Hand-over after the visit to the fire-vehicle outfitter

They equip engines for municipal brigades and want a coaxial multirotor drone that lifts a charged fire hose and throws a water jet at roofs and upper floors, where ladders can't stand. They expect to take 50 a year. It sells in the middle of the market: cost counts, but a failure over a street counts more.

What they need:
- 70 kg of filled hose carried on a hook, in hover for 0.18 h (just under 11 minutes).
- At least 250 L/min at 20 bar at the nozzle. Their pumps give 40 bar through a G1¼ female outlet and 40 m of 25 mm hose, from their own lengths.
- The jet must start clear of the rotors.
- If one motor stops, it must still come down under control.
- Ready to fly without the hose, batteries in: 130 kg at most.
- Stowed with batteries and nozzle on, it goes in a vehicle bay 2.5 m long, 1.4 m wide and 1.2 m high. Ready to fly, it must stand in a 4 m square.
- Two firefighters in gloves set it up with nothing but a hex key.
- Their chargers are for 68.4 V lithium packs, and they want to keep them.
- It works in spray and smoke. Electronics to IP56.

Our side: the usual shop of an industrial drone builder, with composite lay-up, welding, machining, sheet and tube work, printing, harness and board assembly. Outside suppliers do moulding, casting, extrusion, heat treatment and coating.

**Design reasoning**

**170 kg in the air**

I budget 100 kg for the aircraft with batteries. With 70 kg on the hook, that is 1,668 N, or 417 N for each of four corners. The stopped-motor case sets the peak: one rotor alone must then carry its corner, so a pair has to lift about twice the hover load. I size each pair for 830 N at 1,800 rpm.

Six pairs would share the load more finely. In a 4 m square, though, with 0.2 m between the tips, their rotors shrink to 1.2 m. Twelve motors would then work on 6.8 m² of disc area. Four pairs of 1,550 mm rotors on a 2,500 mm diagonal give 7.5 m² and stand only 3.32 m wide, with 218 mm between neighbouring tips. Four arms also mean four folds and not six.

Thrust goes with speed squared, so hover needs about 1,280 rpm and half of the peak torque: 18 N·m from a motor rated at 22 and good for 36. No gearbox is needed. I buy the wound stator and the magnet ring as a frameless set and build the housing round two 6004 bearings. Each folding blade weighs 300 g. Even with its mass at mid-span, 0.415 m out, it pulls 0.3 × 0.415 × 188.5² = 4.4 kN, which the 11 mm fit bolt takes in double shear at 23 MPa.

**Arms that fold but don't hang on a latch**

The stowed width forces a fold. Folding downward would swing the motors into the splayed legs, so the arms fold sideways about upright pins, 535 mm from the centre, each toward its neighbour. Lift then never tries to open the joint. It bends the pin: 830 N × 0.715 m = 593 N·m, or 7.2 kN at each lug. If the stop faces help nothing, the 12 mm pin sees about 490 MPa in bending, so it is hardened stainless steel.

A cam lever draws the faces together through disc springs at 3 kN. Acting 46 mm from the pin, that holds 138 N·m against opening, while a lone motor twists the arm with 36 N·m. A ball lock pin keeps the lever shut. Four braces tie the arms into a square, and while they are bolted on, no arm can fold even with its latch open.

The arm tubes are 60 mm 7075-T6, with a 2 mm wall inboard and 1.5 mm outboard. At the frame's socket the moment is 830 × 0.95 = 788 N·m, giving 154 MPa. Carbon tubes of the same size would save about 1.6 kg in all, but the arms are clamped, cross-bolted and pierced for leads, and aluminium bears that better. Outboard of the fold, bonded sleeves back the wall under the brace clamps, at the cross bolts and round the lead ports.

The centre is a square of 40 × 80 mm box beams, bonded and screwed over the tongues of four milled nodes. A flat bar under it carries the hook's rope on the centre line, so the hose's weight doesn't tip the aircraft. With 687 N in the middle of 330 mm, the bar sees 89 MPa beside the eye bolt's hole.

**A jet under eight rotors**

A 9.5 mm nozzle at 20 bar passes 269 L/min and pushes back with 2 × 2 MPa × 70.9 mm² = 284 N; I use 290 N. A swivelling monitor would need drives and moving seals. I fix the lance and aim by flying. The price is attitude: to stand still against the jet, the aircraft leans nose-down until sin θ = 290/1,668, or 10°, and the jet points down with it. The crew must fly above the target.

The lance lies low between the packs. It rests on the front crossbar of the landing gear, and its inlet pipe on the rear one. Its nozzle ends 1,557 mm ahead of the centre, 336 mm outside the front discs in plan. I estimate its first bending mode at 10 Hz full and 13 Hz dry, below the rotors' working speeds; they pass through it as they start.

The lance is a 32 × 2.5 mm aluminium pipe; its inlet bend is the same size in stainless steel. If the nozzle clogs and the full 40 bar arrives, the wall under the threads sees about 34 MPa. A captive swivel nut takes the hose, so nobody has to twist a stiff line. The aircraft carries about 13 m of hose, and the brigade's 40 m lead on to the pump.

**Current through a hinge**

The chargers fix 68.4 V, so two 41 Ah packs work in parallel, strapped in trays beside the lance. At peak, eight controllers draw 110 A each; a pack plug then carries 440 A and is rated for 500. Two copper plates under the deck share out the current, with a 125 A fuse for each controller. Their screws face a gasketed hatch in the floor; the rope's bar crosses it and must come off to reach the middle ones.

Six leads run inside each arm. A slit rubber disc grips them before the fold, plastic guides line its mouths, and three loose turns in the outer tube give the slack. Each controller sits by its motor, in a finned case with a sealed plug at either end.

**Fifty a year**

At this number I avoid moulds. Nodes, folds, mounts and cases are milled, which asks for corner radii that a cutter can reach. Plates are laser-cut, straight tubes sawn and drilled in jigs, legs bent, and covers and tees printed in PA12. The exception is the brace clamp. Its slanted socket and hollow back would waste much metal in milling, and one shape serves all eight places, so 400 a year justify an investment-casting pattern.

The frame and floor come first, then arms, deck with bus, landing gear, avionics and covers. Controllers, motors and rotors follow, then braces, lance and packs. For service, once the rotor and the cooling cover are off, a key reaches the motor's foot screws through windows in the bell, and a controller comes off with four screws and two plugs.

**Against the brief**

- 70 kg on the hook: met on paper, with 3,320 N of peak thrust for 1,668 N, or for 1,962 N should the aircraft reach 130 kg.
- Hover for 0.18 h: missed as it stands, and my weakest point. At 24 kW it takes 4.3 of 5.6 kWh. The ideal power is 15.8 kW, so this assumes 66% from battery to air, which is hopeful for stacked rotors. At 115 kg the ideal is 18 kW, and 58% would empty the packs, so they must grow within the 15 kg left; a test of one pair sets the size and must show that the motors stay cool enough, since at 130 kg hover takes 36 × 1,962 / 3,320 = 21 N·m of their rated 22.
- 130 kg: met at the budgeted 100 kg. The finished aircraft may come to 115 kg, still inside, but that costs hover time, and larger packs may take the rest.
- 250 L/min at 20 bar: the nozzle passes it, but the line misses the pressure. With a 10 mm bore and 298 L/min, the hose would lose about 16 bar in friction and 4 bar in height, which uses up the pump's margin. At 9.5 mm the nozzle passes 298 × 0.95² = 269 L/min, the hose loses 13 bar, and 3 bar stay in hand. The 13 m aboard come on top of the brigade's 40 m and lose 4 bar more: 1 bar short, before the 20 mm couplings and the lance take theirs. The hose aboard must shrink to a few metres, and the whole line be tested.
- G1¼: met, but the hose's free end has no swivel, so it is screwed on before the aircraft's end. Jet clear of the rotors: met in plan; drifting spray is to be tested.
- One motor stopped: to be tested. Half a pair's peak is 415 N against 417 N needed, so the flight controller shifts load to the other diagonal: at 130 kg, with 300 N at the weak corner and the one opposite, the others lift (1,962 − 600) / 2 = 681 N each, of their 830. The hose settling on the ground helps on the way down; a heavier aircraft hurts.
- Stowed: met, about 2.2 × 1.2 × 1.03 m. The four braces come off for this; at 1.2 m long they can lie crosswise under the lance. Ready to fly: met, 3.32 m square.
- Hex key only: met, with one 4 mm key, but 24 clamp bolts must be done up. The time, and handling M5 bolts in gloves, are to be tested. Lifting 100 kg out of the bay is 50 kg each, so the outfitter must be asked for a slide-out tray or hoist.
- 68.4 V: met as a nominal voltage, 18 × 3.8 V. Whether the chargers fit isn't shown; I need their end-of-charge voltage and plug from the outfitter.
- IP56: controllers and flight case are sealed, to be tested. The bus bay isn't: water entering the arms at folds and lead ports can reach it through the rubber discs' 0.6 mm slits, which must be filled with sealant. Packs, radar, radio, camera and receivers have no stated rating and must be bought to IP56. The motors are open for cooling and rely on varnished windings and sealed bearings. Smoke can blind the camera, so flight on radar and satellite receiver alone is still to be proved.
- Cost: not costed; parts and hours must be priced for 50 a year before release.

Two more compromises. The transport forks hold a folded arm to only about 0.7 g, and hard braking reaches 0.8 g, or 91 N at the fork. So the kit needs four straps like the packs', which tie each folded arm to the stub beside it, and eight padded ties for the folded blades, which friction alone holds; none are in the model yet, and the crew must put them on for every drive. And the remote stop works through the flight controller and the packs' switches. If that controller hung, the rotors would run on beside the crew, so a second receiver under the hood opens both switches over its own line. That line crosses the flight board as plain copper, clear of the processor, and a lost signal leaves the switches shut. Opening them also cuts the receiver's own supply, so each pack, once stopped, must keep its switch open until its plug is drawn. The price is one line that can cut every motor: a false signal on it would drop the aircraft, so the receiver's plain switched output must become a coded one that the packs check. The model that follows still has the 41 Ah packs, 13 m of hose, unsealed slits and a plain stop output. Changing these, pricing the aircraft, and testing this stop and the load shift hold up its release.

design.py (build123d, millimetres) builds the pieces and their assembly, and ends with product, the parts list, where each made piece names the folder of its shop programs. Part 1 of 5:

FILE: design.py
"""Coaxial eight-rotor firefighting drone: four folding arms in a brace ring, two packs, a fixed lance."""
import functools
import math

from build123d import *


# Layout. The nose and the lance point to +y; radii are measured from the centre along an arm.
ARM_Z = 850
ARM_ANGLES = (45, 135, 225, 315)
ROTOR_R = 1250
ROTOR_ANGLES = (117, 110, 56, 55, 113, 110, 58, 52)
ROTOR_SENSES = (-1, 1, 1, -1, -1, 1, 1, -1)  # 1: anticlockwise from above
GLUE = 0.1  # play of a bonded seat, on the diameter
TUBE_GLUE = 0.4  # the same round a drawn tube, which is within 0.15 of its size
LEAD_IN = 0.5
PITCH = {3: 0.5, 4: 0.7, 5: 0.8, 6: 1, 8: 1.25, 10: 1.5}  # ISO 261 coarse
CLEAR = {3: 3.4, 4: 4.5, 5: 5.5, 6: 6.6, 8: 9, 10: 10.2}
SHEET = 2

# Centre frame
FRAME = 165  # centre to a beam's middle
BEAM_W, BEAM_H, BEAM_WALL, BEAM_L = 40, 80, 2, 240
FRAME_SCREWS, FRAME_ROW = (78, 105), 9  # along and across a beam, from its middle
BEAM_PORT_X = 40  # converter leads
NODE_R = FRAME * math.sqrt(2)
NODE_MOUTH, NODE_W, NODE_COLLAR_W, NODE_COLLAR_L = 67, 76, 84, 11
NODE_SEAT, NODE_BACK, NODE_BOLT_X = -10, -16, 30
NODE_CHEEK, NODE_ROOM_W = -21, 66  # the cheeks reach into the beams and close their ends
NODE_POCKETS, NODE_POCKET_Y, NODE_POCKET_Z = ((-10, 17), (20, 50)), (15, 34), (29, 23)  # from and to; floor of the inner and the outer half
NODE_UNDER_POCKET = (-4, 42)
NODE_PORT_X, NODE_PORT_Z, NODE_PORT_THREAD = 61.5, 14, 10  # the adhesive is injected here, and screws close the holes
TONGUE_L, TONGUE_T, TONGUE_PLAY = 96, 7, 0.15
NODE_FEET = ((50, 29), (-12, 22))  # tapped holes for the leg bracket, on both sides
FRAME_OUT = FRAME + BEAM_W / 2
FRAME_TOP, FRAME_UNDER = ARM_Z + BEAM_H / 2, ARM_Z - BEAM_H / 2
DECK_Z, FLOOR_Z = FRAME_TOP + SHEET, FRAME_UNDER - SHEET
DECK_OUTLINE = ((125, -185), (125, -150), (185, -150), (185, 74), (210, 90), (210, 264), (132, 282), (96, 330), (66, 392))
DECK_HOLES, DECK_SLOTS = ((25, 0), (25, 55)), ((10, -70), (10, -92))
DECK_PORT = (-104, 122)
FLOOR_CORNER = 113
PACK_PORTS, PORT_D, GROMMET_D, GROMMET_LIP, GROMMET_BORE = ((128, 0), (128, -34), (128, 30)), 20, 25, 22, 15  # plus, minus and CAN
POWER_GLAND, SIGNAL_GLAND, GLAND_PLAY = (20, 25, 27, 13), (12, 15, 21, 7), 0.3  # M20 and M12 x 1.5: thread, flats, height, bore
KEY_HOLE = 10  # for the key of the hanger bolts
CLINCH_HOLE = 5.4  # self-clinching nut M4
TAIL_TABS = ((60, -103),)
LOAD_BAR_W, LOAD_BAR_T, LOAD_BAR_GAP, PILLAR_D, PILLAR_THREAD = 25, 15, 4, 12, 14
LOAD_BAR_Z = FLOOR_Z - LOAD_BAR_GAP
HATCH_W, HATCH_L, HATCH_RIM, HATCH_T, FOAM_T, FOAM_SET = 160, 244, 16, 1, 3, 2  # the opening; the foam free and squeezed
HATCH_SCREW_X, HATCH_SCREWS_Y, HATCH_END_SCREW = 89, (0, 55, 110), (32, 131)

# Arms
TUBE_D, TUBE_WALL = 60, 1.5
STUB_WALL = 2
TUBE_SEAT = TUBE_D + TUBE_GLUE
CABLE_WAY, CABLE_EDGE = 53, 2
CROSS_BOLT_L, CROSS_BOLT_SEAT, CROSS_BOLT_BORE = 70, 33, 11
SLEEVE_L, SLEEVE_WALL = 40, 2
DOUBLER_L, CLAMP_SLEEVE_L, DOUBLER_WALL = 70, 16, 3  # inside the tube, at the lead ports and under the brace clamps
GUIDE_L, GUIDE_NECK_L, GUIDE_D, GUIDE_BORE, GUIDE_WEB, GUIDE_SLOT = 44, 8, 52.2, 48.2, 9.6, 6.4
SLEEVE_D = TUBE_D - 2 * TUBE_WALL - TUBE_GLUE
FOLD_R, FOLD_PIN_Y, FOLD_RANGE = 535, -46, 133
FOLD_W, FOLD_NECK_D, FOLD_CORNER = 76, 67, 14
SOCKET_L, SOCKET_HEAD_L, SOCKET_H, SOCKET_SEAT, SOCKET_BOLT_X = 70, 42, 76, -8, -30
FOLD_SLEEVE_L, FOLD_SLEEVE_HEAD_L, FOLD_SLEEVE_H, FOLD_SLEEVE_SEAT, FOLD_SLEEVE_BOLT_X = 105, 46, 70, 12, 37
KNUCKLE_R, LUG_R, LUG_IN, LUG_OUT, LUG_ROOT_Y = 12.5, 14, 36.1, 46, -24
FOLD_PIN_D, PIN_PLAY, PIN_END_PLAY, PIN_HEAD_T, PIN_TIP = 12, 0.04, 0.1, 2.5, 3.5
FOLD_BUSH_OD, FOLD_BUSH_L, FOLD_BUSH_FLANGE, FOLD_BUSH_T = 14, 12, 20, 1
FOLD_CLIP, LINK_CLIP = (11.5, 1.1), (7.6, 0.9)  # grooves for DIN 471 12 x 1 and 8 x 0.8
LINK_X, LINK_Z, LINK_D, LINK_EYE, LINK_W, LINK_L, LINK_RANGE = -17, 51, 8, 18, 9, 80, 115  # DIN 444 B M8
EAR_R, LATCH_W, LATCH_SLOT = 10, 30, 9.2
CATCH_X, CATCH_T, CATCH_TOP = 25, 18, 59
CAM_R, CAM_THROW, CAM_PAST, LEVER_L, LEVER_T, LEVER_RANGE = 13, 2.5, 8, 135, 6, 90
LEVER_HEEL, LEVER_RISE = 106, 10  # the tip stands 21 off the tube, for a finger
TRUNNION_X = CATCH_X + CAM_R + CAM_THROW * math.cos(math.radians(CAM_PAST))
TRUNNION_D, TRUNNION_PLAY, TRUNNION_FLAT, TRUNNION_HOLE = 16, 0.06, 6, 8.2
NUT_ROOM_W, NUT_ROOM_END, NUT_ROOM_TOP = 17, 25, 8.5  # under the lever
DISC_D, DISC_BORE, DISC_PACK, DISC_CONE, DISC_SET = 16, 8.2, 2.7, 0.35, 0.25  # three nested DIN 2093 A16; 3 kN flattens them by DISC_SET
DISC_STACK = 2 * (DISC_PACK + DISC_CONE - DISC_SET)
REST_X, REST_L, REST_D, REST_TOP = 107, 36, 70, 41
SAFETY_X, SAFETY_Z, SAFETY_D, SAFETY_GRIP, SAFETY_TRAVEL, SAFETY_EAR = 24, 50.5, 6, 40, 50, 7  # ball lock pin over the shut lever
CLIP_R, CLIP_W, CLIP_RING_D, CLIP_LUG, CLIP_PINCH = 449, 25, 68, 64, (-43, 7)  # pinch bolt: place, half the grip
FORK_T, FORK_PAD, FORK_ROOT, FORK_STEM, FORK_SCREW_X, FORK_SCREW_Y = 20, 35, 17, 20.5, 39, 9
JAW_T, JAW_L, JAW_BARB, JAW_RAMP, JAW_TIP_T = 6.5, 30, 7, 25, 4
FORK_SLIT_L, FORK_SLIT_W, FORK_SLIT_Y = 105, 4, 5.5  # makes the jaws springy
STUB_FROM, STUB_TO = NODE_R + NODE_SEAT, FOLD_R + SOCKET_SEAT
MOUNT_L, MOUNT_H, MOUNT_TABLE_T, MOUNT_RING_D, MOUNT_NECK = 100, 100, 7, 68, 26
MOUNT_LUG_Y, MOUNT_LUG_H, MOUNT_SLIT, MOUNT_PINCH = 49, 20, 2, (44, 43)
MOUNT_VENT_D, MOUNT_VENT_R = 22, 39  # under the stator seat's windows
OUTER_FROM, OUTER_TO = FOLD_R + FOLD_SLEEVE_SEAT, ROTOR_R + MOUNT_L / 2
LEAD_PORT_R, LEAD_PORT_D, LEAD_PORT_LIP = 912, 25, 1.5
HARNESS_R, HARNESS_T, HARNESS_GRIP, HARNESS_SLIT, LANE, SIGNAL_LANE = 470, 5, 0.9, 0.6, (10, 12), (20, 7)

# Brace ring
BRACE_HALF, BRACE_D, BRACE_WALL, BRACE_START = 562, 30, 1, 72
CLAMP_R = BRACE_HALF * math.sqrt(2)
CLAMP_L, CLAMP_H, CLAMP_D, CLAMP_RIDGE, CLAMP_GAP = 116, 124, 82, 8, 0.5
CLAMP_BOLTS_X, CLAMP_BOLT_Z, CLAMP_BOLT_SEAT, CLAMP_BOLT_L = (-30, 0, 30), 44, 12, 25
CLAMP_WALL, CLAMP_LAND, CLAMP_RELIEF, SLIT_SAW_D = 2.5, 6, 1, 100
CLAMP_INSERT_D, CLAMP_INSERT_L, CLAMP_THREAD = 8, 8, 11
BRANCH_L, BRANCH_D, BRANCH_FLANGE, BRANCH_EDGE, BRANCH_SLIT = 170, 38, 44, 12, 2
BRANCH_BOLTS = ((103, 27, 8), (141, 27, 8), (112, 0, 17))  # along, across, half the grip

# Motor
MOTOR_FOOT = MOUNT_H / 2
MOTOR_PCD, SEAT_FOOT_D, SEAT_D, SEAT_FLOOR, SEAT_CONE, SEAT_RIM, SEAT_H = 82, 100, 172, 5, 12, 15, 52
COLUMN_D, SEAT_RING_WALL, SEAT_SPOKES, SPOKE_W = 48, 2.5, 12, 6
SEAT_SHOULDER, SEAT_SHOULDER_H = 1.5, 2  # the stator stops on it
BEARING_BORE, BEARING_OD, BEARING_W, BEARING_RACE, BEARING_Z = 20, 42, 12, 27, (8, 40)  # 6004-2RS
BEARING_FIT, BEARING_SHOULDER, BEARING_LIP, BEARING_SPACER_D = 0.012, 37, 2, 41.8
BEARING_SEAT, INNER_SPACER_D, INNER_SPACER_BORE = 42.02, 25, 20.2  # H7, with retaining compound
CAP_T, CAP_D = 2, 42.05
STATOR_OD, STATOR_ID, STATOR_Z, STATOR_STACK, STATOR_SLOTS, COIL_END = 160, 124, 27, 25, 36, 6
MAGNET_ID, MAGNET_T, MAGNET_RING_OD, MAGNET_H, POLES = 161.6, 3, 174.9, 28, 42
BELL_D, BELL_FROM, BELL_ROOF, BELL_ROOF_T, BELL_RIM_D, BELL_TOP = 180, 18, 63, 3, 194, 77
BELL_BOSS_D, BELL_BOSS_TOP, VANES, VANE_W, VANE_FROM = 60, 79, 12, 7, 72
BELL_GROOVE_Z, BELL_GROOVES, BELL_GROOVE_PITCH, BELL_GROOVE_W, BELL_GROOVE_D = 24, 8, 4, 1, 179.2
BELL_WINDOW_R, HOLLOW_R, HOLLOW_D = 37, 20, 12  # a key reaches the motor screws through the windows; holes lighten boss and disc
COVER_D, COVER_T, COVER_PCD = 200, 1, 184
SHAFT_FROM, SHAFT_BORE, SHAFT_BORE_TO, SHAFT_COLLAR_D, SHAFT_DISC_D, SHAFT_DISC_Z, PILOT_D, PILOT_TOP = 4, 13, 89, 26, 56, 56, 16, 95  # the pilot guides the bell before the magnets reach the stator
SHAFT_GROOVE, SHAFT_SLOT = 19, 1.3  # DIN 471 20 x 1.2

# Rotor
HUB_PCD, HUB_W, HUB_D, HUB_ARM_T, HUB_PLATE_T, HUB_RELIEF, HUB_FLOOR = 46, 44, 60, 14, 5, 1, 9
BLADE_PIVOT, ROTOR_D, ROOT_W, ROOT_T, ROOT_L = 55, 1550, 44, 16, 36
BUSH_D, BUSH_PLAY, WASHER_D, WASHER_T, BLADE_BOLT_SEAT = 16, 0.06, 44, 1, 7.5
FIT_D, FIT_PLAY, FIT_L, FIT_THREAD = 11, 0.02, 45, 17.5  # fit bolt DIN 609 M10, in reamed holes
JAW_PLAY, HUB_RECESS_D = 0.1, 34  # the bolts clamp the bushes solid, and the blades keep this play
DRAG_BORE, DRAG_CORD, DRAG_GROOVE_W, DRAG_GROOVE_DEPTH = 30, 2, 2.7, 1.5  # an O-ring under each blade gives its friction
HUB_SLOT_X, HUB_SLOT_L, HUB_SLOT_W = 30, 24, 10
BUSH_L = ROOT_T + 2 * WASHER_T + JAW_PLAY
HUB_H = HUB_ARM_T + BUSH_L
BLADE_Z = MOTOR_FOOT + BELL_BOSS_TOP + HUB_H - WASHER_T - ROOT_T / 2
BLADE_RANGE = 90 + math.degrees(math.acos((HUB_D + ROOT_W) / 2 / BLADE_PIVOT))
BLADE_ROWS = (  # from the pivot, chord, pitch angle, thickness, leading edge, height; a pair of rotors lifts 830 N at 1800 rpm
    (ROOT_L, 43, 2, 13, 21.5, -1), (122, 90, 24, 12, 28, 3), (207, 105, 21, 10.5, 33, -1), (293, 99, 18, 9, 32, -7), (378, 90, 16, 8, 31, -15),
    (464, 80, 14.5, 6.5, 28, -24), (549, 69, 13.5, 5.5, 24, -34), (635, 56, 12.5, 4.5, 18, -44), (ROTOR_D / 2 - BLADE_PIVOT, 36, 11.5, 3, 6, -55))

# Speed controller, heights from the arm's axis
ESC_R, ESC_L, ESC_W, ESC_SKIRT, ESC_LID_Z, ESC_TOP, ESC_WALL = 1033, 156, 70, 28, 40, 76, 2
ESC_RIBS, ESC_RIB_W, ESC_RIB_PITCH, ESC_RIB_H = 7, 11, 21, 4
ESC_ROOM_L, ESC_ROOM_W, ESC_BOARD_Z, ESC_PAD_X, ESC_PAD_L, ESC_PAD_W, ESC_PAD_T = 152, 66, 69, 22, 50, 50, 1
ESC_BOARD_L, ESC_BOARD_W, ESC_BOARD_HOLES, ESC_LID_HOLES, BOARD_T = 126, 58, (58, 24), (70.5, 25.5), 1.6
ESC_LEAD_Z, SUPPLY_Y, SIGNAL_Y, PHASE_Y = 56, 6, 15, 12
NOTCH_W, SEAL_GRIP, BOARD_THREAD, BOARD_SPARE = 42, 0.85, 4.2, 2
SUPPLY_PAD_X, SUPPLY_HOLE, PHASE_HOLE, SIGNAL_HOLE, SIGNAL_PITCH = 55, 5.8, 4.6, 1, 2.54
LEAD_PLUG, LEAD_NOSE, LEAD_NOSE_GRIP = (16, 38, 17), (11, 31, 12), 0.04  # length, width, height
CAN_D, CAN_L, CAN_X, CANS_Y, CAN_GAP, CAN_PITCH, CAN_BEND, CAN_HOLE, CAN_BED = 12.5, 40, -12.5, (-21, -7, 7, 21), 2.5, 5, 1, 0.9, 0.5  # link capacitors, in two rows
SUPPLY_D, SIGNAL_D, PHASE_D, PACK_LEAD_D = 8, 4, 6, 13
SADDLE_X, SADDLE_L, SADDLE_D, SADDLE_WEB, SADDLE_SCREW_X, SADDLE_SCREW_Z, SADDLE_THREAD = -34, 30, 65, 52, 9, 34, 9
SADDLE_W = ESC_W - 2 * ESC_WALL - 0.2
GUARD_L, GUARD_W, GUARD_TOP, GUARD_TAB = 41, 62, 74, 3

# Landing gear
LEG_D, LEG_WALL, LEG_BEND_R = 40, 1.5, 80
LEG_TOP, LEG_SPLAY, LEG_RAKE, SKID_Z = (164, 204, 796), 0.36, 0.39, 23
SKID_PAD_Y, SKID_PAD_L, SKID_PAD_WALL = 270, 90, 3.5  # stretched over the skid
BRACKET_H, BRACKET_FLANGE, TIE_Y, TIE_T, TIE_THREAD = 54, 7, 250, 3, 9
BRACKET_BLOCK = ((204, 250), (104, 250), (104, 241), (141, 241), (139, 197), (158, 178), (176, 180), (204, 208))
TIE_HALF, TIE_TOP, TIE_FOOT, TIE_ARCH, TIE_ARCH_X = 204, 826, 762, 780, 138
TIE_SCREWS = ((113, 801), (113, 786), (194, 797), (194, 772))
EAR_X, EAR_TOP, EAR_SCREWS_Z = (104, 127), 908, (846, 888)
CROSSBAR_D, CROSSBAR_WALL, CROSSBAR_Z, CROSSBAR_SHORT = 30, 2, (325, 277), 28  # tail, nose
TEE_D, TEE_L, TEE_BRANCH_D, TEE_BRANCH_L, TEE_BOLTS, TEE_GRIP, TEE_PINCH = 48, 96, 39, 72, (42, 61), 19.5, (26, 29, 7)

# Packs and cradles
PACK_X, PACK_Z, PACK_W, PACK_L, PACK_H, BUMPER, BUMPER_T = 268, 307, 178, 292, 264, 34, 4
HANGER_D, HANGER_WALL, HANGER_Y, HANGER_BEND_R, HANGER_TIP, HANGER_HOLE = 25, 1.5, 48, 50, 345, 25.2
TRAY_SCREW_X, SPACER_D, SPACER_L = 48, 10, 20
HANGER_X, HANGER_Z = FRAME - BEAM_W / 2 + BEAM_WALL + HANGER_D / 2, PACK_Z - SHEET - SPACER_L - HANGER_D / 2
TRAY_END_W, TRAY_END_H, TRAY_LIP_L, TRAY_LIP_H, TRAY_PLAY, TRAY_BEND_R = 110, 128, 64, 22, 1, 2  # heights up to the flare
FLARE_L, FLARE_ANGLE = 19, 30  # leads the pack in from 10 aside
PACK_SEAM, PACK_LID_SCREW = 8, (52, 14)  # under the pack's top
STRAP_Y, STRAP_W, STRAP_T = 103, 22, 1.5
PLUG_AT, PLUG_TILT, PLUG_L, PLUG_W, PLUG_T, PLUG_GRIP = (162, 0, 208), 38, 58, 60, 50, 0.04

# Bus and avionics. The bus hangs under the deck
CARRIER_T, MINUS_Z, BUS_T, FUSE_BLOCK_T = 2.5, 13, 3, 15
FUSE_BLOCK_Z = MINUS_Z + BUS_T
PLUS_Z = FUSE_BLOCK_Z + FUSE_BLOCK_T
MINUS_X, MINUS_W, MINUS_WAIST, MINUS_STUDS_Y, MINUS_TAP_Y, PLUS_PACK_X, LUG_TURNS = 55, 18, 22, (52, 68), 84, 26, (30, 55)
FUSE_Y, FUSE_SPAN, FUSE_PITCH, FUSE_W, FUSE_TAB_T, FUSE_BODY, FUSE_RIB, FUSE_RIB_H = 17, 30, 16, 12, 0.8, (16, 7), 2, 9  # bolt-down fuses
PLUS_L, PLUS_W, FUSE_BLOCK_W, FUSE_BLOCK_L, FUSE_SHELF, FUSE_BLOCK_SCREW, FUSE_BLOCK_SEAT = 76, 46, 82, 130, (136, 26), (10, 60), 3
TAP_LUG, ARM_LUG, PACK_LUG = (5.3, 10, 0.8, 19, 3.9), (5.3, 11, 1.2, 26, 8.2), (8.4, 18, 1.8, 43, 14.6)  # DIN 46234, 2.5, 16 and 50 mm2: hole, palm, thickness, length, barrel
SMALL_STUD, LARGE_STUD = (5, 7, 9.5, 10), (8, 10, 10.5, 14)  # flanged inserts: thread, body, length, flange
CARRIER_POST_D, HUB_Y, HUB_POSTS, HUB_BOARD_Z, HUB_BOARD = 9, 97, (22, 21), 46, (96, 54)
HUB_PLUG_X, HUB_PLUG_PITCH, HUB_CONVERTER, HUB_PEG_Y, FC_PLUG_Y = 44.5, 9.8, (7, 9), -4.7, 31
DAMPER_D, DAMPER_H, DAMPERS, FC_Y = 15, 15, (46, 34), 266
FC_W, FC_L, FC_H, FC_WALL, FC_FINS, FC_FIN_H, FC_FIN_PITCH = 72, 96, 20, 2.5, 9, 5, 8
FC_BOARD, FC_BOARD_HOLES, FC_BOARD_Z, FC_PINS, FC_BASE_HOLES, FC_PORT = (62, 70), (26, 30), 15, 4.5, (31, 43), (40, 10)
TRUNK_LEADS, SENSOR_LEADS = ((-11, 7), (5, 3), (14, 4)), ((-8, 3), (8, 3), (15, 3))  # in the two ports: place, diameter
VENT_HOLE, VENT_D = 3, 10  # for the barometer
RADIO_AT, RADIO_SIZE, RADIO_EARS = (111, 222), (32, 44, 14), 27
RECEIVER_AT, RECEIVER_SIZE = (40, 342), (28, 36, 10)  # for the stop, beside the pilot camera
RADAR_X, RADAR_SIZE, RADAR_EARS, RADAR_PORT_Y = 235, (50, 56, 16), 34, 336  # under the nose crossbar, where nothing of the aircraft lies below it
RADAR_RING_D, RADAR_RING_W, RADAR_DROP, RADAR_FOOT_T, RADAR_PINCH = 38, 24, 21, 4, (24, 7)
CAMERA_Z, CAMERA_SIZE, LENS_D = 908, (22, 20, 22), 14

# Covers
COVER_WALL = 2.5
TAIL_ROWS = ((-250, 126, 912, 14), (-215, 126, 922, 24), (-180, 124, 921, 25), (-112, 98, 896, 2))  # y, half width, top, bevel
POD_ROWS = ((-270, 64, 930, 5), (-252, 71, 940, 8), (-205, 73, 937, 9), (-128, 66, 897, 3))
HORN_X, CHEEK_Y, CHEEK_X = 77, -256, 103
MODULE_Z, MODULE_W, MODULE_H, MODULE_T, MODULE_GROOVES, MODULE_FIN, MODULE_FIN_H, MODULE_FRAME = 881, 107, 86, 6, 13, (2.5, 7.5), 8, 4
MODULE_SCREWS, MODULE_WINDOW = (48, 37), (80, 68)
CONVERTER_X, CONVERTER_SIZE, CONVERTER_SCREW, CONVERTER_EAR_T, CONVERTER_THREAD = 20, (32, 46, 18), 27, 2, 4  # potted module with ears and leads
CONVERTER_LEADS, PORT_SEAL_R, PORT_SEAL_T = (3, 3, 4), 5.5, 2.5  # plus, minus and output
HOOD_ROWS = ((175, 70, 922, 3), (196, 72, 926, 4), (206, 75, 945, 10), (322, 75, 947, 14), (388, 58, 924, 12))
HOOD_TABS, TAB_T, TAB_R = ((83, 214), (83, 310)), 3, 7
WING_ROWS = ((75.5, 96, 278, 932), (128, 90, 266, 925), (160, 90, 260, 913), (207, 120, 258, 907))  # x, near y, far y, top
WING_TABS = ((112, 82), (196, 98), (118, 276))
POST_AT, POST_D, POST_TOP_D, POST_TOP, ANTENNA_D, ANTENNA_H = (187, 235), 38, 30, 948, 22, 21
GNSS_Y, GNSS_D, GNSS_H = 280, 60, 14
GNSS_Z = 947

# Water path
PIPE_D, PIPE_WALL, PIPE_PITCH, PIPE_THREAD_L, PIPE_Z = 32, 2.5, 1.5, 15, 368
INLET_Y, INLET_BEND_R, INLET_FOOT, UNION_Y = -484, 52, 276, -215
LANCE_TIP = 1490  # its first mode, 13 Hz dry and 10 Hz full, lies under the rotors' 16 to 30 Hz
UNION_D, UNION_L, GASKET_T, GASKET_SET, FEMALE_L = 42, 48, 2, 1.6, 15
NOZZLE_D, NOZZLE_L, NOZZLE_BORE, NOZZLE_TIP_D = 42, 80, 9.5, 18  # a bore of 10 would use up the pump's pressure over 40 m of hose
SWIVEL_D, SWIVEL_THREAD, SWIVEL_PITCH, SWIVEL_THREAD_L, SWIVEL_RELIEF = 50, 41.9, 2.309, 19, 4  # ISO 228 G1 1/4, the thread of pump outlets and Storz adapters
SWIVEL_FLATS, SWIVEL_FLATS_L = 46, 14
SWIVEL_FLANGE, SWIVEL_CORE, SWIVEL_COLLAR_D, SWIVEL_WEB = 4, 39, 38.5, 4
COUPLING_D, COUPLING_L, COUPLING_STEP_D, COUPLING_STEP_L, COUPLING_BORE, TAIL_D, TAIL_L = 52, 26, 44, 14, 20, 25, 42
GUARD_RING_D, FERRULE_D, CUFF_D, CUFF_TAPER = 72, 38, 32, 62
FERRULE_CRIMP = 2  # on the diameter
BLOCK_W, BLOCK_L, BLOCK_UNDER, BLOCK_WALL, BLOCK_SCREW_X, BLOCK_SCREWS_Y = 130, 96, 24, 4, 58, (-39, -21, 21, 39)
BLOCK_CAP_T, BLOCK_CAP_D, BLOCK_GAP = 6, 44, 0.5
PALE_W, PALE_L, PALE_NECK, PALE_WALL = 100, 32, 42, 5
HOSE_W, HOSE_T, COIL_AT, COIL_PITCH, COIL_GAP, COIL_TURNS = 42, 4, (-55, -768), 11, 0.4, 15
HOSE_END, HOSE_END_ANGLE = (222, -786), 112
HOOK_AT, HOOK_ANGLE, HOOK_T, ROPE_D = (-212, -44), 203, 9, 8

UP = (Align.CENTER, Align.CENTER, Align.MIN)
DOWN = (Align.CENTER, Align.CENTER, Align.MAX)
BOTH = (1, -1)


def facing(point, way=(0, 0, 1), x=None):
    """A place whose z axis points along way."""
    return Plane(origin=point, x_dir=x, z_dir=way).location


def four(x, y):
    return [(sx * x, sy * y) for sy in BOTH for sx in BOTH]


def both(points):
    return [(s * p[0], *p[1:]) for p in points for s in BOTH]


def polar(r, angle, centre=(0, 0)):
    return centre[0] + r * math.cos(math.radians(angle)), centre[1] + r * math.sin(math.radians(angle))


def bore(d, depth):
    """A hole down from each current location."""
    Cylinder(d / 2, depth, align=DOWN, mode=Mode.SUBTRACT)


def tapped(d, depth, spare=3):
    """A blind thread, with the core hole so many pitches deeper."""
    bore(d, depth)
    bore(d - PITCH[d], depth + spare * PITCH[d])


def lead_in(d, by=LEAD_IN):
    Cone(d / 2, d / 2 + by, by, align=DOWN, mode=Mode.SUBTRACT)


def seat(d, depth):
    """A fitting bore with its lead-in."""
    bore(d, depth)
    lead_in(d)


def outline(points, radii=None, mode=Mode.ADD):
    """A polygon in the current sketch; radii: {number of a corner: its radius}."""
    face = Face(Wire.make_polygon(points))
    for k, radius in (radii or {}).items():
        face = face.fillet_2d(radius, [face.vertices().sort_by_distance((*points[k], 0))[0]])
    add(face if face.normal_at().Z > 0 else -face, mode=mode)


def symmetric(half):
    return [*half, *((-x, y) for x, y in reversed(half))]

# ---------------------------------------------------------------- centre frame
BEAM_END = FRAME - BEAM_L / 2  # from a node's middle to the end of a beam
BEAM_SCREWS = [(at, s * FRAME_ROW) for at in FRAME_SCREWS for s in BOTH]
TONGUE_HOLES = [(FRAME - at, y) for at, y in BEAM_SCREWS]
NODE_PORTS = [facing((NODE_PORT_X, s * NODE_COLLAR_W / 2, z), (0, s, 0)) for s, z in four(1, NODE_PORT_Z)]


def make_root_node():
    """Arm socket along +x; two pairs of tongues enter the beams."""
    half, high = BEAM_W / 2 - BEAM_WALL - TONGUE_PLAY, BEAM_H / 2 - BEAM_WALL - TONGUE_PLAY
    crotch, side = -half * math.sqrt(2), NODE_W / 2
    end = polar(TONGUE_L, 135)
    flank = [(NODE_MOUTH, NODE_COLLAR_W / 2), (NODE_MOUTH - NODE_COLLAR_L, NODE_COLLAR_W / 2), (NODE_MOUTH - NODE_COLLAR_L - 7, side),
             (-crotch - side, side), polar(half, 45, end), polar(half, 225, end)]
    with BuildPart() as node:
        with BuildSketch():
            outline([*flank, (crotch, 0), *((x, -y) for x, y in reversed(flank))], {0: 3, 2: 10, 3: 10, 4: 3, 5: 3, 6: 12, 7: 3, 8: 3, 9: 10, 10: 10, 12: 3})
        extrude(amount=BEAM_H / 2, both=True)
        for angle in (135, 225):
            with Locations(Rot(0, 0, angle)), Locations(*[(BEAM_END, 0, s * (high + 2)) for s in BOTH]):
                Box(TONGUE_L, BEAM_W + 2, 4, align=(Align.MIN, Align.CENTER, Align.CENTER), mode=Mode.SUBTRACT)
            with Locations(Rot(0, 0, angle)), Locations(*[(x, y, BEAM_H / 2) for x, y in TONGUE_HOLES]):
                bore(5, BEAM_H)
        with Locations((NODE_CHEEK, 0, 0)):
            Box(TONGUE_L, 2 * TONGUE_L, 2 * (high - TONGUE_T), align=(Align.MAX, Align.CENTER, Align.CENTER), mode=Mode.SUBTRACT)
        with BuildSketch(Plane.YZ.offset(NODE_BACK)):
            RectangleRounded(NODE_ROOM_W, 2 * (high - TONGUE_T), 10.5)
        extrude(amount=NODE_CHEEK - NODE_BACK, mode=Mode.SUBTRACT)
        inner, outer = NODE_POCKET_Y
        for up, spans in ((1, NODE_POCKETS), (-1, [NODE_UNDER_POCKET])):
            for edge, floor in zip((inner, (inner + outer) / 2), NODE_POCKET_Z):
                with BuildSketch(Plane.XY.offset(up * floor)):
                    for start, end in spans:
                        with Locations(*[((start + end) / 2, s * (edge + outer) / 2) for s in BOTH]):
                            RectangleRounded(end - start, outer - edge, 4.2)
                extrude(amount=up * BEAM_H / 2, mode=Mode.SUBTRACT)
        with Locations(*NODE_PORTS):
            tapped(4, NODE_PORT_THREAD)
            bore(4 - PITCH[4], NODE_COLLAR_W / 2)
        with Locations(facing((NODE_MOUTH, 0, 0), (1, 0, 0))):
            seat(TUBE_SEAT, NODE_MOUTH - NODE_SEAT)
            bore(CABLE_WAY, 2 * NODE_MOUTH)
        with Locations((NODE_BOLT_X, 0, 0)):
            cross_bolt_hole(BEAM_H)
        with Locations(*[facing((x, s * y, -BEAM_H / 2), (0, 0, -1)) for x, y in NODE_FEET for s in BOTH]):
            tapped(6, 11)
    return node.part


def cross_bolt_hole(across):
    """Counterbored above the tube and tapped below it, about each current location."""
    bore(6, across / 2)
    Cylinder(CLEAR[6] / 2, across / 2, align=UP, mode=Mode.SUBTRACT)
    with Locations((0, 0, CROSS_BOLT_SEAT)):
        Cylinder(CROSS_BOLT_BORE / 2, across / 2 - CROSS_BOLT_SEAT, align=UP, mode=Mode.SUBTRACT)


def beam_holes(upright, across):
    """Each hole as its mouth, the way it points, diameter and depth; upright ones are (x, y, d), and those across (x, side, d, depth)."""
    return ([((x, y, BEAM_H / 2), (0, 0, 1), d, BEAM_H) for x, y, d in [*both([(*p, CLEAR[5]) for p in BEAM_SCREWS]), *upright]]
            + [((x, side * BEAM_W / 2, 0), (0, side, 0), d, depth) for x, side, d, depth in across])


SIDE_BEAM_HOLES = beam_holes(both([(HANGER_Y, FRAME - HANGER_X - 0.1, HANGER_HOLE)]), both([(HANGER_Y, 1, CLEAR[5], BEAM_WALL), (HANGER_Y, -1, KEY_HOLE, BEAM_WALL)]))
PILLAR_HOLES = [((0, 0, s * BEAM_H / 2), (0, 0, s), d, BEAM_WALL) for s, d in zip(BOTH, (PILLAR_D + 0.3, CLEAR[6]))]
NOSE_BEAM_HOLES = beam_holes([], []) + PILLAR_HOLES
TAIL_BEAM_HOLES = beam_holes([], [(BEAM_PORT_X, 1, PORT_D, BEAM_W)]) + PILLAR_HOLES


def frame_beam(holes):
    """Box section along x; +y faces the inside of the frame."""
    with BuildPart() as beam:
        with BuildSketch(Plane.YZ):
            Rectangle(BEAM_W, BEAM_H)
            Rectangle(BEAM_W - 2 * BEAM_WALL, BEAM_H - 2 * BEAM_WALL, mode=Mode.SUBTRACT)
        extrude(amount=BEAM_L / 2, both=True)
        for mouth, way, d, depth in holes:
            with Locations(facing(mouth, way)):
                bore(d, depth)
    return beam.part


def make_side_beam():
    return frame_beam(SIDE_BEAM_HOLES)


def make_nose_beam():
    return frame_beam(NOSE_BEAM_HOLES)


def make_tail_beam():
    return frame_beam(TAIL_BEAM_HOLES)


PILLAR_L = BEAM_H - BEAM_WALL


def make_beam_pillar():
    """Stands in an end beam between its bottom wall and the deck; the load bar is bolted to it."""
    with BuildPart() as pillar:
        Cylinder(PILLAR_D / 2, PILLAR_L, align=UP)
        with Locations(facing((0, 0, PILLAR_L)), facing((0, 0, 0), (0, 0, -1))):
            tapped(6, PILLAR_THREAD)
    return pillar.part


FRAME_HOLES = [p for at, y in BEAM_SCREWS for p in four(FRAME + y, at) + four(at, FRAME + y)]
LOAD_BOLTS = [(0, FRAME), (0, -FRAME)]
HATCH_SCREWS = sorted({p for y in HATCH_SCREWS_Y for p in four(HATCH_SCREW_X, y)}) + four(*HATCH_END_SCREW)
POWER_PORTS, SIGNAL_PORTS = ([(s * x, s * y) for s in BOTH for x, y in ports] for ports in (PACK_PORTS[:2], PACK_PORTS[2:]))
DAMPER_AT = [(x, FC_Y + y) for x, y in four(*DAMPERS)]
RADIO_SCREWS = [(RADIO_AT[0], RADIO_AT[1] + s * RADIO_EARS) for s in BOTH]
DECK_THREADS = both(HOOD_TABS + WING_TABS + TAIL_TABS) + DAMPER_AT + RADIO_SCREWS


def make_deck():
    with BuildPart() as deck:
        with BuildSketch() as flat:
            outline(symmetric(DECK_OUTLINE))
            fillet(flat.vertices(), 5)
            for d, points in ((CLEAR[5], FRAME_HOLES), (CLEAR[6], LOAD_BOLTS), (CLEAR[3], both(DECK_HOLES)), (CLINCH_HOLE, DECK_THREADS), (PORT_D, [DECK_PORT, (0, RADAR_PORT_Y)])):
                with Locations(*points):
                    Circle(d / 2, mode=Mode.SUBTRACT)
            with Locations(*both(DECK_SLOTS)):
                SlotOverall(15, 5, mode=Mode.SUBTRACT)
        extrude(amount=SHEET)
    return deck.part


def make_floor():
    with BuildPart() as floor:
        with BuildSketch() as flat:
            outline(symmetric([(FLOOR_CORNER, -FRAME_OUT), (FRAME_OUT, -FLOOR_CORNER), (FRAME_OUT, FLOOR_CORNER), (FLOOR_CORNER, FRAME_OUT)]))
            fillet(flat.vertices(), 5)
            for d, points in ((CLEAR[5], FRAME_HOLES), (CLEAR[6], LOAD_BOLTS), (HANGER_D + 1, four(HANGER_X, HANGER_Y)), (CLINCH_HOLE, HATCH_SCREWS),
                              (POWER_GLAND[0] + GLAND_PLAY, POWER_PORTS), (SIGNAL_GLAND[0] + GLAND_PLAY, SIGNAL_PORTS)):
                with Locations(*points):
                    Circle(d / 2, mode=Mode.SUBTRACT)
            RectangleRounded(HATCH_W, HATCH_L, 10, mode=Mode.SUBTRACT)
        extrude(amount=SHEET)
    return floor.part


def make_hatch():
    """Closes the floor under the bus; unscrewed, it slides out sideways over the load bar."""
    return plate(HATCH_W + 2 * HATCH_RIM, HATCH_L + 2 * HATCH_RIM, 20, HATCH_T, [(CLEAR[4], HATCH_SCREWS)])


def make_hatch_gasket():
    """The hatch squeezes it to FOAM_SET."""
    with BuildPart() as gasket:
        add(plate(HATCH_W + 2 * HATCH_RIM, HATCH_L + 2 * HATCH_RIM, 20, FOAM_T, [(CLEAR[4], HATCH_SCREWS)]))
        with BuildSketch():
            RectangleRounded(HATCH_W, HATCH_L, 10)
        extrude(amount=FOAM_T, mode=Mode.SUBTRACT)
    return gasket.part


def make_load_bar():
    """Carries the rope's eye bolt between the end beams."""
    with BuildPart() as bar:
        Box(LOAD_BAR_W, 2 * FRAME_OUT, LOAD_BAR_T, align=DOWN)
        with Locations(*LOAD_BOLTS):
            bore(CLEAR[6], LOAD_BAR_T)
        bore(8, LOAD_BAR_T)
    return bar.part


# ---------------------------------------------------------------- arms and folds
STUB_HOLES = ((NODE_BOLT_X - NODE_SEAT, (0, 0, 1), CLEAR[6]), (FOLD_R + SOCKET_BOLT_X - STUB_FROM, (0, 1, 0), CLEAR[6]))
OUTER_HOLES = ((FOLD_SLEEVE_BOLT_X - FOLD_SLEEVE_SEAT, (0, 1, 0), CLEAR[6]), (LEAD_PORT_R - OUTER_FROM, (0, 0, 1), LEAD_PORT_D), (ROTOR_R - OUTER_FROM, (0, 0, 1), CLEAR[6]))


def tube(d, wall, start, end, holes=()):
    """A length of tube along x, with cross holes as (x, way, d)."""
    with BuildPart() as length:
        with BuildSketch(Plane.YZ.offset(start)):
            Circle(d / 2)
            Circle(d / 2 - wall, mode=Mode.SUBTRACT)
        extrude(amount=end - start)
        for x, way, hole in holes:
            with Locations(facing((x, 0, 0), way)):
                Cylinder(hole / 2, d + 2, mode=Mode.SUBTRACT)
    return length.part


def make_stub_tube():
    return tube(TUBE_D, STUB_WALL, 0, STUB_TO - STUB_FROM, STUB_HOLES)


def make_outer_tube():
    return tube(TUBE_D, TUBE_WALL, 0, OUTER_TO - OUTER_FROM, OUTER_HOLES)


def make_anti_crush_sleeve():
    with BuildPart() as sleeve:
        Cylinder(SLEEVE_D / 2, SLEEVE_L)
        chamfer(sleeve.edges().filter_by(GeomType.CIRCLE), LEAD_IN)
        Cylinder(SLEEVE_D / 2 - SLEEVE_WALL, SLEEVE_L, mode=Mode.SUBTRACT)
        Cylinder(CLEAR[6] / 2, TUBE_D, rotation=(90, 0, 0), mode=Mode.SUBTRACT)
    return sleeve.part


def liner(length):
    """A thick sleeve that is bonded inside the outer tube."""
    with BuildPart() as sleeve:
        Cylinder(SLEEVE_D / 2, length)
        chamfer(sleeve.edges().filter_by(GeomType.CIRCLE), LEAD_IN)
        Cylinder(SLEEVE_D / 2 - DOUBLER_WALL, length, mode=Mode.SUBTRACT)
    return sleeve.part


def make_clamp_sleeve():
    return liner(CLAMP_SLEEVE_L)


def make_port_doubler():
    """Takes the arm's moment past the two lead ports: 55 MPa in the net section at peak thrust."""
    with BuildPart() as doubler:
        add(liner(DOUBLER_L))
        Cylinder(LEAD_PORT_D / 2, TUBE_D, rotation=(0, 90, 0), mode=Mode.SUBTRACT)
    return doubler.part


def make_lead_guide():
    """Lines a mouth of the fold from z = 0 down, and shields the leads from the cross bolt, which runs along y."""
    bolts, flare = (-SOCKET_BOLT_X, FOLD_SLEEVE_BOLT_X), CABLE_EDGE - 0.3
    neck = (CABLE_WAY - TUBE_GLUE) / 2
    with BuildPart() as guide:
        with BuildSketch(Plane.XZ):
            outline([(GUIDE_BORE / 2, -0.3), (CABLE_WAY / 2 + flare, -0.3), (neck, -0.5 - flare), (neck, -GUIDE_NECK_L), (GUIDE_D / 2, -GUIDE_NECK_L), (GUIDE_D / 2, -GUIDE_L), (GUIDE_BORE / 2, -GUIDE_L)], {0: 2.5, 6: 1})
        revolve(axis=Axis.Z)
        for width, reach, mode in ((GUIDE_WEB, GUIDE_BORE / 2 + 0.8, Mode.ADD), (GUIDE_SLOT, TUBE_D, Mode.SUBTRACT)):
            with BuildSketch(Plane.XZ):
                with Locations((0, -sum(bolts) / 2)):
                    SlotCenterToCenter(bolts[1] - bolts[0], width, rotation=90)
            extrude(amount=reach, both=True, mode=mode)
    return guide.part


def make_harness_clamp():
    """Rubber disc bonded in the stub tube; the six leads are laid in through its slits, and it grips them before they cross the fold."""
    with BuildPart() as disc:
        with BuildSketch():
            Circle((TUBE_D - 2 * STUB_WALL - TUBE_GLUE) / 2)
            for d, points in ((SUPPLY_D, four(*LANE)), (SIGNAL_D, [(s * SIGNAL_LANE[0], s * SIGNAL_LANE[1]) for s in BOTH])):
                with Locations(*points):
                    Circle(HARNESS_GRIP * d / 2, mode=Mode.SUBTRACT)
                with Locations(*[Location((x, y), math.degrees(math.atan2(y, x))) for x, y in points]):
                    Rectangle(TUBE_D / 2, HARNESS_SLIT, align=(Align.MIN, Align.CENTER), mode=Mode.SUBTRACT)
        extrude(amount=HARNESS_T)
    return disc.part


def make_port_grommet():
    """Lines a lead port; it follows the curve of the tube, whose axis is x."""
    wall = (TUBE_D - SLEEVE_D) / 2 + DOUBLER_WALL
    with BuildPart() as grommet:
        Cylinder(LEAD_PORT_D / 2 + LEAD_PORT_LIP, TUBE_D, align=UP)
        add(tube(TUBE_D + 2 * LEAD_PORT_LIP, wall + 2 * LEAD_PORT_LIP, -TUBE_D, TUBE_D), mode=Mode.INTERSECT)
        add(tube(TUBE_D, wall, -TUBE_D, TUBE_D, [(0, (0, 0, 1), LEAD_PORT_D)]), mode=Mode.SUBTRACT)
        Cylinder(LEAD_PORT_D / 2 - LEAD_PORT_LIP, TUBE_D, align=UP, mode=Mode.SUBTRACT)
    return grommet.part


def make_tube_plug():
    with BuildPart() as plug:
        Cylinder(TUBE_D / 2, 3, align=UP)
        chamfer(plug.edges().sort_by(Axis.Z)[-1], 1.5)
        Cylinder(TUBE_D / 2 - TUBE_WALL - 0.15, 12, align=DOWN)
        bore(TUBE_D - 2 * TUBE_WALL - 4, 12)
    return plug.part


def fold_head(start, end, high):
    """Section of a fold half: square on the hinge side, rounded on the other."""
    with BuildSketch(Plane.YZ.offset(start)) as section:
        outline([(-FOLD_W / 2, -high / 2), (FOLD_W / 2, -high / 2), (FOLD_W / 2, high / 2), (-FOLD_W / 2, high / 2)], {1: FOLD_CORNER, 2: FOLD_CORNER})
    extrude(section.sketch, amount=end - start)


def make_fold_socket():
    """Inner half of the fold; its stop face is x = 0."""
    tangent = math.degrees(math.asin(LUG_R / (LUG_ROOT_Y - FOLD_PIN_Y)))
    with BuildPart() as socket:
        fold_head(-SOCKET_HEAD_L, 0, SOCKET_H)
        with BuildSketch(Plane.YZ.offset(-SOCKET_L)):
            Circle(FOLD_NECK_D / 2)
        extrude(amount=SOCKET_L - SOCKET_HEAD_L)
        with BuildSketch(Plane.XY.offset(LUG_IN), Plane.XY.offset(-LUG_OUT)):
            outline([(-SOCKET_HEAD_L, LUG_ROOT_Y), (-SOCKET_HEAD_L, -FOLD_W / 2), polar(LUG_R, 240, (0, FOLD_PIN_Y)), polar(LUG_R, tangent, (0, FOLD_PIN_Y)), (0, LUG_ROOT_Y)])
            with Locations((0, FOLD_PIN_Y)):
                Circle(LUG_R)
        extrude(amount=LUG_OUT - LUG_IN)
        with BuildSketch(Plane.XZ.offset(-FOLD_PIN_Y - KNUCKLE_R - 0.5)):  # room for the knuckle
            RectangleRounded(2 * LUG_R + 10, 2 * LUG_IN, 4.5)
        extrude(amount=2 * LUG_R, mode=Mode.SUBTRACT)
        with BuildSketch(Plane.XZ):  # ears of the latch link
            with Locations((LINK_X, LINK_Z)):
                Circle(EAR_R)
                Rectangle(2 * EAR_R, LINK_Z - SOCKET_H / 2, align=(Align.CENTER, Align.MAX))
        extrude(amount=LATCH_W / 2, both=True)
        with Locations((LINK_X, 0, SOCKET_H / 2)):
            Box(2 * EAR_R, LATCH_SLOT, LINK_Z, align=UP, mode=Mode.SUBTRACT)
        with Locations(facing((LINK_X, LATCH_W / 2, LINK_Z), (0, 1, 0))):
            bore(LINK_D, LATCH_W)
        with Locations((0, FOLD_PIN_Y, LUG_OUT)):
            bore(FOLD_PIN_D, 2 * LUG_OUT)
        with Locations(facing((-SOCKET_L, 0, 0), (-1, 0, 0))):
            seat(TUBE_SEAT, SOCKET_L + SOCKET_SEAT)
            bore(CABLE_WAY, SOCKET_L)
        with Locations(facing((0, 0, 0), (1, 0, 0))):
            lead_in(CABLE_WAY, CABLE_EDGE)
        with Locations(facing((SOCKET_BOLT_X, 0, 0), (0, 1, 0))):
            cross_bolt_hole(FOLD_W)
    return socket.part


def make_fold_sleeve():
    """Outer half of the fold, with the knuckle and the slotted catch; its stop face is x = 0."""
    notch = 6.5
    with BuildPart() as sleeve:
        fold_head(0, FOLD_SLEEVE_HEAD_L, FOLD_SLEEVE_H)
        with BuildSketch(Plane.YZ):
            Circle(FOLD_NECK_D / 2)
        extrude(amount=FOLD_SLEEVE_L)
        with BuildSketch():
            with Locations((0, FOLD_PIN_Y)):
                Circle(KNUCKLE_R)
            outline([(0, -FOLD_W / 2 + 1), polar(KNUCKLE_R, -50, (0, FOLD_PIN_Y)), (29, -FOLD_W / 2), (FOLD_SLEEVE_HEAD_L, -FOLD_W / 2), (FOLD_SLEEVE_HEAD_L, -FOLD_W / 2 + 1)], {2: 10})
        extrude(amount=FOLD_SLEEVE_H / 2, both=True)
        with Locations((0, FOLD_PIN_Y + KNUCKLE_R + notch, 0)):  # cutter relief beside the knuckle
            Cylinder(notch, FOLD_SLEEVE_H, mode=Mode.SUBTRACT)
        with Locations((CATCH_X, 0, FOLD_SLEEVE_H / 2)):
            Box(CATCH_T, LATCH_W, CATCH_TOP - FOLD_SLEEVE_H / 2, align=(Align.MAX, Align.CENTER, Align.MIN))
        with Locations((CATCH_X, 0, LINK_Z - LINK_D / 2)):
            Box(CATCH_T, LATCH_SLOT, CATCH_TOP, align=(Align.MAX, Align.CENTER, Align.MIN), mode=Mode.SUBTRACT)
        with Locations((0, FOLD_PIN_Y, FOLD_SLEEVE_H / 2)):
            bore(FOLD_BUSH_OD, FOLD_SLEEVE_H)
        with Locations(facing((FOLD_SLEEVE_L, 0, 0), (1, 0, 0))):
            seat(TUBE_SEAT, FOLD_SLEEVE_L - FOLD_SLEEVE_SEAT)
            bore(CABLE_WAY, FOLD_SLEEVE_L)
        with Locations(facing((0, 0, 0), (-1, 0, 0))):
            lead_in(CABLE_WAY, CABLE_EDGE)
        with Locations(facing((FOLD_SLEEVE_BOLT_X, 0, 0), (0, 1, 0))):
            cross_bolt_hole(FOLD_W)
    return sleeve.part


FOLD_PIN, LINK_PIN = (FOLD_PIN_D, 2 * LUG_OUT, *FOLD_CLIP), (LINK_D, LATCH_W, *LINK_CLIP)


def headed_pin(d, grip, groove, slot):
    """The head bears on z = 0; a circlip keeps the pin in."""
    with BuildPart() as pin:
        Cylinder(0.75 * d, PIN_HEAD_T, align=UP)
        Cylinder((d - PIN_PLAY) / 2, grip + PIN_TIP, align=DOWN)
        rims = pin.edges().filter_by(GeomType.CIRCLE).sort_by(Axis.Z)
        chamfer([rims[0], rims[-1]], LEAD_IN)
        with BuildSketch(Plane.XY.offset(-grip - PIN_END_PLAY)):
            Circle(d)
            Circle(groove / 2, mode=Mode.SUBTRACT)
        extrude(amount=-slot, mode=Mode.SUBTRACT)
    return pin.part


def make_fold_pin():
    return headed_pin(*FOLD_PIN)


def make_link_pin():
    return headed_pin(*LINK_PIN)


def make_trunnion():
    """The link passes through it along x. The lock nut sets the pull of the disc springs on its flat; a soft-tipped screw keeps the lever upright and lets it slide."""
    with BuildPart() as trunnion:
        Cylinder((TRUNNION_D - TRUNNION_PLAY) / 2, LATCH_W)
        chamfer(trunnion.edges().filter_by(GeomType.CIRCLE), LEAD_IN)
        with Locations(facing((TRUNNION_FLAT, 0, 0), (1, 0, 0))):
            Box(NUT_ROOM_W, NUT_ROOM_W, TRUNNION_D, align=UP, mode=Mode.SUBTRACT)
            bore(TRUNNION_HOLE, TRUNNION_D)
        with Locations((0, 0, LATCH_W / 2)):
            bore(4, LATCH_W / 2)
    return trunnion.part

def make_latch_lever():
    """Turns on the trunnion at the origin. Shut, its cam stands CAM_PAST beyond dead centre."""
    cam, under = polar(CAM_THROW, 180 - CAM_PAST), REST_TOP - LINK_Z
    tip = under + LEVER_RISE
    with BuildPart() as lever:
        with BuildSketch(Plane.XZ):
            with Locations(cam):
                Circle(CAM_R)
            outline([polar(CAM_R, 90, cam), polar(CAM_R, -56, cam), (22, 1.5), (52, -1), (78, under), (LEVER_HEEL, under), (LEVER_HEEL + 12, tip), (LEVER_L, tip), (LEVER_L, tip + LEVER_T),
                     (LEVER_HEEL + 10, tip + LEVER_T), (LEVER_HEEL - 2, under + LEVER_T), (80, under + LEVER_T), (52, 6), (24, cam[1] + CAM_R)],
                    {2: 8, 3: 30, 4: 20, 5: 8, 6: 8, 7: 2, 8: 3, 9: 12, 10: 8, 11: 30, 12: 40, 13: 40})
            Circle(TRUNNION_D / 2, mode=Mode.SUBTRACT)
        extrude(amount=LATCH_W / 2, both=True)
        with BuildSketch():  # the link's slot; its end is the lever's open stop
            with Locations((LINK_D / 2 - 20, 0)):
                SlotOverall(40, LATCH_SLOT)
        extrude(amount=2 * CAM_R, both=True, mode=Mode.SUBTRACT)
        with BuildSketch(Plane.XY.offset(NUT_ROOM_TOP)):
            SlotCenterPoint(((NUT_ROOM_END - NUT_ROOM_W / 2) / 2, 0), (0, 0), NUT_ROOM_W)
        extrude(amount=-2 * CAM_R, mode=Mode.SUBTRACT)
    return lever.part


def make_lever_rest():
    """Collar behind the fold; the shut lever lies on its pad, between two ears for the safety pin."""
    with BuildPart() as rest:
        with BuildSketch(Plane.XY):
            outline([(0, TUBE_D / 2 + 0.2), (REST_L, TUBE_D / 2 + 0.2), (REST_L, REST_D / 2 - 2), (24, REST_D / 2 - 2), (22, REST_D / 2 + 1), (14, REST_D / 2 + 1), (12, REST_D / 2 - 1), (0, REST_D / 2 - 1)])
        revolve(axis=Axis.X)
        with Locations((REST_L - 12, 0, TUBE_D / 2 + 0.5)):
            Box(24, LATCH_W, REST_TOP - TUBE_D / 2 - 0.5, align=UP)
        with BuildSketch(Plane.XZ):
            with Locations((SAFETY_X, SAFETY_Z)):
                Circle(SAFETY_EAR)
                Rectangle(2 * SAFETY_EAR, SAFETY_Z - TUBE_D / 3, align=(Align.CENTER, Align.MAX))
                Circle(SAFETY_D / 2 + 0.1, mode=Mode.SUBTRACT)
        extrude(amount=SAFETY_GRIP / 2, both=True)
        with Locations((SAFETY_X, 0, REST_TOP)):
            Box(REST_L, LATCH_W + 1, SAFETY_Z, align=UP, mode=Mode.SUBTRACT)
        Cylinder(TUBE_SEAT / 2, 2 * REST_L, rotation=(0, 90, 0), mode=Mode.SUBTRACT)
    return rest.part


def make_safety_pin():
    """Ball lock pin; its shoulder bears on z = 0."""
    with BuildPart() as pin:
        Cylinder(SAFETY_D / 2 - 0.03, SAFETY_GRIP + 7, align=DOWN)
        chamfer(pin.edges().sort_by(Axis.Z)[0], 1)
        Cylinder(5, 2, align=UP)
        with BuildSketch(Plane.XY.offset(2)):
            SlotOverall(32, 12)
        extrude(amount=13)
        Cylinder(3, 18, align=UP)
    return pin.part


def make_latch_spring():
    """Two packs of disc springs, rim to rim, as the shut latch presses them."""
    inner, outer, cone = DISC_BORE / 2, DISC_D / 2, DISC_CONE - DISC_SET
    with BuildPart() as stack:
        turned([(inner, 0), (outer, cone), (outer, DISC_STACK - cone), (inner, DISC_STACK), (inner, DISC_STACK - DISC_PACK), (outer - 0.5, DISC_STACK / 2), (inner, DISC_PACK)])
    return stack.part


FORK_TURN = 180 - FOLD_RANGE  # square to the next arm when that is folded
FORK = Rot(0, 0, FORK_TURN) * Pos(0, FORK_PAD) * Rot(-90, 0, 0)  # on the collar's pad, x toward the folded arm
FORK_REACH = (Rot(0, 0, -FORK_TURN) * Pos(*polar(-FOLD_PIN_Y, FORK_TURN, (-FOLD_PIN_Y - CLIP_R, FOLD_R)))).position.X
FORK_SCREWS = [(FORK_SCREW_X, s * FORK_SCREW_Y) for s in BOTH]


def make_fork_collar():
    """A slit ring on the stub, with a slanted pad for the transport fork."""
    with BuildPart() as collar:
        with BuildSketch(Plane.YZ) as section:
            Circle(CLIP_RING_D / 2)
            Rectangle(CLIP_LUG, 2 * FORK_ROOT, align=(Align.MIN, Align.CENTER))
            Rectangle(5 - CLIP_PINCH[0], 2 * CLIP_PINCH[1], align=(Align.MAX, Align.CENTER))
            fillet(section.vertices().filter_by(lambda v: abs(math.hypot(v.X, v.Y) - CLIP_RING_D / 2) < 0.1 and abs(v.Y) > 1), 4.2)
        extrude(amount=CLIP_W / 2, both=True)
        with Locations(FORK):
            Box(2 * CLIP_LUG, 2 * FORK_ROOT, CLIP_W, align=UP, mode=Mode.SUBTRACT)
            with Locations(*FORK_SCREWS):
                tapped(5, 9)
        with Locations(facing((-CLIP_W / 2, 0, 0), (-1, 0, 0))):
            seat(TUBE_D + 0.03, CLIP_W)
        Box(CLIP_W, TUBE_D, 2, align=(Align.CENTER, Align.MAX, Align.CENTER), mode=Mode.SUBTRACT)
        with Locations((0, CLIP_PINCH[0], 0)):
            Cylinder(CLEAR[4] / 2, 2 * CLIP_PINCH[1], mode=Mode.SUBTRACT)
    return collar.part


def make_transport_fork():
    """Takes the next arm's tube when that is folded; it stops on the middle tongue, and the jaws spring over it. At 12 N/mm they hold 80 N, which is 0.7 g of the arm."""
    jaw, mouth = TUBE_D / 2 + JAW_T, TUBE_D / 2 - JAW_BARB
    barb = math.sqrt((TUBE_D / 2) ** 2 - mouth ** 2)
    lip = mouth + (JAW_L - barb) * math.tan(math.radians(JAW_RAMP))
    with BuildPart() as fork:
        with BuildSketch() as plan:
            outline([(FORK_SCREW_X - 10, -FORK_STEM), (FORK_REACH, -FORK_STEM), (FORK_REACH, FORK_STEM), (FORK_SCREW_X - 10, FORK_STEM)], {0: 4, 3: 4})
            with Locations((FORK_REACH, 0)):
                Circle(jaw)
                outline([(0, -jaw), (JAW_L, -lip - JAW_TIP_T), (JAW_L, lip + JAW_TIP_T), (0, jaw)])
            fillet(plan.vertices().filter_by(lambda v: abs(abs(v.Y) - FORK_STEM) < 0.01 and v.X > FORK_REACH / 2), 12)
            with Locations((FORK_REACH, 0)):
                Circle(TUBE_D / 2, mode=Mode.SUBTRACT)
                side = [(barb, mouth), (JAW_L, lip), (JAW_L, jaw), (jaw, jaw)]
                outline([*side, *((x, -y) for x, y in reversed(side))], mode=Mode.SUBTRACT)
                with Locations(*[(-FORK_SLIT_L / 2, s * FORK_SLIT_Y) for s in BOTH]):
                    SlotOverall(FORK_SLIT_L, FORK_SLIT_W, mode=Mode.SUBTRACT)
            with Locations(*FORK_SCREWS):
                Circle(CLEAR[5] / 2, mode=Mode.SUBTRACT)
        extrude(amount=FORK_T)
    return fork.part


MOTOR_SCREWS = [polar(MOTOR_PCD / 2, 90 * k) for k in range(4)]
MOUNT_VENTS = [polar(MOUNT_VENT_R, 45 + 90 * k) for k in range(4)]


def make_motor_mount():
    """A slit clamp on the tube's end, with a table above and below for the motors."""
    table = MOUNT_H / 2 - MOUNT_TABLE_T
    with BuildPart() as mount:
        with BuildSketch(Plane.YZ) as section:
            Circle(MOUNT_RING_D / 2)
            Rectangle(MOUNT_NECK, MOUNT_H)
            with Locations((0, MOUNT_H / 2 - MOUNT_TABLE_T / 2), (0, MOUNT_TABLE_T / 2 - MOUNT_H / 2)):
                Rectangle(SEAT_FOOT_D, MOUNT_TABLE_T)
            Rectangle(MOUNT_LUG_Y, MOUNT_LUG_H, align=(Align.MIN, Align.CENTER))
            Rectangle(MOUNT_LUG_Y - 3, 5, align=(Align.MAX, Align.CENTER))
            fillet(section.vertices().filter_by(lambda v: abs(v.X) < MOUNT_RING_D / 2 and abs(v.Y) < table + 0.1 and abs(v.Y) > 1), 6.5)
        extrude(amount=MOUNT_L / 2, both=True)
        with BuildSketch(Plane.XY.offset(table), Plane.XY.offset(-MOUNT_H / 2)):
            Rectangle(MOUNT_L + 2, SEAT_FOOT_D + 2)
            RectangleRounded(MOUNT_L, SEAT_FOOT_D, SEAT_FOOT_D / 2 - MOUNT_NECK / 2 - 7, mode=Mode.SUBTRACT)
        extrude(amount=MOUNT_TABLE_T, mode=Mode.SUBTRACT)
        with BuildSketch(Plane.XY.offset(MOUNT_RING_D / 2 + 2), Plane.XY.offset(-MOUNT_H / 2)):
            SlotOverall(MOTOR_PCD - 14, MOUNT_NECK - 7)
        extrude(amount=MOUNT_H / 2 - MOUNT_RING_D / 2 - 2, mode=Mode.SUBTRACT)
        with Locations(*[facing((x, y, s * MOUNT_H / 2), (0, 0, s)) for x, y in MOUNT_VENTS for s in BOTH]):
            bore(MOUNT_VENT_D, MOUNT_TABLE_T + 1)
        with Locations(facing((-MOUNT_L / 2, 0, 0), (-1, 0, 0))):
            seat(TUBE_D + 0.03, MOUNT_L)
        Box(MOUNT_L, MOUNT_LUG_Y, MOUNT_SLIT, align=(Align.CENTER, Align.MIN, Align.CENTER), mode=Mode.SUBTRACT)
        cross_bolt_hole(MOUNT_H)
        with Locations(*[(x, y, 0) for x, y in both([MOUNT_PINCH])]):
            Cylinder(CLEAR[5] / 2, MOUNT_LUG_H / 2, align=UP, mode=Mode.SUBTRACT)
            bore(5, MOUNT_LUG_H / 2)
        with Locations(*[facing((x, y, s * MOUNT_H / 2), (0, 0, s)) for x, y in MOTOR_SCREWS for s in BOTH]):
            tapped(6, 11)
    return mount.part


# ---------------------------------------------------------------- brace ring
BRANCH = facing((0, 0, 0), (0, 0, 1), (*polar(1, 135), 0))  # x along the brace; the flange lies toward -y


CLAMP_HOLES = [[(x, CLAMP_GAP, s * CLAMP_BOLT_Z) for x in CLAMP_BOLTS_X] for s in BOTH]  # plain above, with thread inserts below
SOCKET_DEPTH = BRANCH_L - BRACE_START + 1
